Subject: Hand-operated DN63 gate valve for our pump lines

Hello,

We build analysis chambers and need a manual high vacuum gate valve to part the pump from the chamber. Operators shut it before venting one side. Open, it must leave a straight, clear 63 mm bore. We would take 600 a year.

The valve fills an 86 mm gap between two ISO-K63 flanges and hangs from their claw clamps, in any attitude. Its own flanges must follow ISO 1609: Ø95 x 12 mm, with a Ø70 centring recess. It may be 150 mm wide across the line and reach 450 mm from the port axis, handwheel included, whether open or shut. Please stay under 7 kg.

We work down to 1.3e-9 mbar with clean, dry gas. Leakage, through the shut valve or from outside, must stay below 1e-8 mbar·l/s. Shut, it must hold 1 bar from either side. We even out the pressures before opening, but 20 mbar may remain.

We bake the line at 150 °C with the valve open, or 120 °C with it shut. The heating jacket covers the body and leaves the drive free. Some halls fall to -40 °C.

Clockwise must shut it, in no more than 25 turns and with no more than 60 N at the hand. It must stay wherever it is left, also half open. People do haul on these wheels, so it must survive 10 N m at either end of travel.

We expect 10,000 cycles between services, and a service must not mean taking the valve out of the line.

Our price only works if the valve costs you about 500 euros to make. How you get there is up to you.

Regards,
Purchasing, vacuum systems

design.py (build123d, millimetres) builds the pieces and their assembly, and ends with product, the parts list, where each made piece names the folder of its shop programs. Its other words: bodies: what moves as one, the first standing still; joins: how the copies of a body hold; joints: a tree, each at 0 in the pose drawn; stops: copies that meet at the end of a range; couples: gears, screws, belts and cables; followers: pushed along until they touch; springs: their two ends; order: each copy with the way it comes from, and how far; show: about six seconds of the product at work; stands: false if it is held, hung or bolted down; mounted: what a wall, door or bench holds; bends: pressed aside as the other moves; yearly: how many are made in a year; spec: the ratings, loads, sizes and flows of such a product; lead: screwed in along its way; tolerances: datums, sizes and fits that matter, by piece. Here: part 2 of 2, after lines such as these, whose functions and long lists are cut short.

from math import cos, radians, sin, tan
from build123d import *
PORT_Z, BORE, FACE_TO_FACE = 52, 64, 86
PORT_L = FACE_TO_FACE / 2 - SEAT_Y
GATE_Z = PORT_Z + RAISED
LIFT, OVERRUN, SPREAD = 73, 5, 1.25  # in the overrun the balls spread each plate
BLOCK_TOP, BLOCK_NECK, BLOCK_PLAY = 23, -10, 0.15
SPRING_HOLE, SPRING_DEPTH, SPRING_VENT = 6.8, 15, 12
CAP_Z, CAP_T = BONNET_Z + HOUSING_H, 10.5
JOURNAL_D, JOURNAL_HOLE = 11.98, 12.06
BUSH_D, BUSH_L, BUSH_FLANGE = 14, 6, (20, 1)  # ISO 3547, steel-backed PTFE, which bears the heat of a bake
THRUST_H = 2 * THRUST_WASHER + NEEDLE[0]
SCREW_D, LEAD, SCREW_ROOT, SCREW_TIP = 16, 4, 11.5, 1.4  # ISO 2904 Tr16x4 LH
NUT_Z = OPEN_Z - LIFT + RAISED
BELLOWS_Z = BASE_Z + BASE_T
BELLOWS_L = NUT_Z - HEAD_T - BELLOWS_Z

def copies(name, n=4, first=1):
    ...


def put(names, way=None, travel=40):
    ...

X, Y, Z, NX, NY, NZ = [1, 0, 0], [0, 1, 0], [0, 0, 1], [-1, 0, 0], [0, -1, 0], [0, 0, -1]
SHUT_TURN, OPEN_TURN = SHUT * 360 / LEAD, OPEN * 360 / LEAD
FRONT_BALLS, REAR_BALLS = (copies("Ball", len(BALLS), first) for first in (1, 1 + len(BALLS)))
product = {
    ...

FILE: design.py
    "couples": [{"follows": "stroke", "drive": "wheel", "ratio": LEAD / 360, "left": True, "between": ["Drive nut-1", "Spindle-1"]},  # self-locking, with the drag of the spindle bush
                *[{"follows": f"roller {i}", "drive": "stroke", "friction": True, "between": [f"Roller outer ring-{i}", f"Track-{(i + 1) // 2}"]} for i in (1, 2, 3, 4)]],
    "followers": [
        {"joint": "overrun", "between": ["Stop block-1", "Bottom plate-1"], "toward": -1},
        {"joint": "brace", "between": ["Support plate-1", REAR_BALLS[0]], "toward": -1},
        {"joint": "seal", "between": ["Seal plate-1", FRONT_BALLS[0]], "toward": -1},
    ],
    "stops": [
        {"joint": "wheel", "at": OPEN_TURN, "between": ["Drive nut-1", "Spindle-1"]},
        {"joint": "overrun", "at": OVERRUN, "between": ["Stop block-1", "Carrier-1"]},
    ],
    "springs": [
        {"copy": "Bellows-1", "from": ["body", [0, 0, BELLOWS_Z]], "to": ["carriage", [0, 0, BELLOWS_Z + BELLOWS_L]]},
        {"copy": "Return spring-1", "from": ["stop block", [0, 0, GATE_Z + BLOCK_TOP - SPRING_DEPTH]], "to": ["carriage", [0, 0, GATE_Z + BLOCK_TOP + OVERRUN]]},
    ],
    "bends": [["Leaf spring-1", "Support plate-1"]],
    "order": [
        put("Shell half-1"), put("Port-1", NY), put(copies("Track", 2), Y),
        {"group": "rear half", "steps": [put("Shell half-2"), put("Port-2", Y)]}, put("@rear half", Y), put("Bottom plate-1", NZ),
        put(copies("Rib", 2), NY), put(copies("Rib", 2, 3), Y), put("Top flange-1", Z), put("Bonnet O-ring-1", Z),
        {"group": "insert", "steps": [
            put("Bonnet-1"), put("Bellows O-ring-1", Z),
            {"group": "stem", "steps": [
                put("Stem-1"), put("Stem head-1", Z),
                {"group": "bellows", "steps": [put("Bellows flange-1"), put("Bellows-1", Z)]}, put("@bellows", NZ, 170),
                put("Drive nut-1", Z), put(copies("Nut screw"), Z)]},
            put("@stem", Z, 120), put("Housing-1", Z, 100), put(copies("Lock washer"), Z, 130), put(copies("Foot screw"), Z, 140),
            put("Breather plug-1", NX, 70), put("Pointer screw-1", X, 70),
            {"group": "bearing block", "steps": [
                put("Spindle-1"), put("Thrust washer-1", Z), put("Thrust needles-1", Z), put("Thrust washer-2", Z),
                {"group": "cap", "steps": [put("Cap-1"), put("Spindle bush-1", Z)]}, put("@cap", Z, 50),
                put("Shim-1", Z), put("Circlip-1", Z), put("Key-1", X)]},
            put("@bearing block", Z, 120) | {"lead": -LEAD, "at": [0, 0, NUT_Z]}, put(copies("Cap screw", 6), Z, 60),
            {"group": "wheel", "steps": [
                put(["Hub insert-1", "Handle insert-1"]), put("Handwheel-1", NZ),  # moulded round both inserts
                put("Handle-1", Z), put("Handle pin-1", Z, 70), put("Wheel screw-2", NZ)]},
            put("@wheel", Z), put("Wheel washer-1", Z, 80), put("Wheel screw-1", Z, 90),
            {"group": "gate pack", "steps": [
                put("Carrier-1"),
                *[step for first, way in ((1, X), (3, NX)) for step in (
                    put(copies("Roller pin", 2, first), way),
                    put(copies("Roller inner ring", 2, first) + copies("Roller outer ring", 2, first), way),
                    put(copies("Roller clip", 2, first), Z, 12))],
                {"group": "stop", "steps": [put("Stop block-1"), put("Dowel-1", Y), put("Return spring-1", Z)]}, put("@stop", Y),
                put("Seal plate-1", NY), put(FRONT_BALLS, Y), put(REAR_BALLS, Y),
                {"group": "support", "steps": [put("Support plate-1"), put("Post bush-1", NY)]}, put("@support", Y),
                put("Leaf spring-1", Y), put("Clip-1", X, 12), put("Gate O-ring-1", NY)]},
            put("@gate pack", NZ), put("Stem pin-1", NY, 70), put("Clip-2", X, 80)]},
        put("@insert", Z, 200), put(copies("Bonnet end screw") + copies("Bonnet side screw"), Z), put("Label-1", NY),
    ],
    "show": [{"move": {"wheel": SHUT_TURN}, "seconds": 2}, {"move": {"wheel": OPEN_TURN}, "seconds": 3}, {"move": {"wheel": 0}, "seconds": 1.5}],
    "tolerances": {  # the seat and the journal of the spindle bush
        "Cap": {"features": [{"at": [BUSH_D / 2, 0, CAP_T - BUSH_L / 2], "size": "H7"}]},
        "Spindle": {"features": [{"at": [JOURNAL_D / 2, 0, THRUST_H + BUSH_L / 2], "size": "h7", "ra": 0.4}]},
    },
    "stands": False,
    "mounted": copies("Port", 2),
    "spec": {
        "mates": [["Port-1", "ISO-K63 flange", [0, -FACE_TO_FACE / 2, PORT_Z], NY], ["Port-2", "ISO-K63 flange", [0, FACE_TO_FACE / 2, PORT_Z], Y]],
        "vacuum": [*copies("Shell half", 2), *copies("Port", 2), "Bottom plate-1", "Top flange-1", "Bonnet-1", "Bellows flange-1", "Bellows-1", "Stem head-1", "Stem-1"],
        "wetted": ["Seal plate-1", "Support plate-1", "Carrier-1", "Stop block-1", "Post bush-1", "Dowel-1", "Stem pin-1", "Leaf spring-1",
                   "Return spring-1", "Gate O-ring-1", "Bonnet O-ring-1", "Bellows O-ring-1", *FRONT_BALLS, *REAR_BALLS, *copies("Clip", 2),
                   *copies("Track", 2), *[name for part in ("pin", "inner ring", "outer ring", "clip") for name in copies(f"Roller {part}")]],
        "mbar": 1.3e-9, "bar": 1.2,  # both absolute
        "bake_c": 150, "range_c": [-40, 150],  # for the open body, with the drive outside the heating jacket; shut 120 C
        "flows": [{"of": "air", "bar": 1, "in": [0, -PORT_L, PORT_Z], "out": [0, PORT_L, PORT_Z], "open": {"wheel": OPEN_TURN}, "shut": {"wheel": SHUT_TURN}, "bore": 63}],
        "work": [{"drive": "wheel", "by": "hand", "out": "stroke", "travel": LIFT + OVERRUN, "newtons": 1000}],
        "loads": [{"in": "Shell half-1", "bar": 1},  # the air presses from outside
                  {"joint": "wheel", "newton_metres": 10}],  # a hand's full force at either stop
    },
}
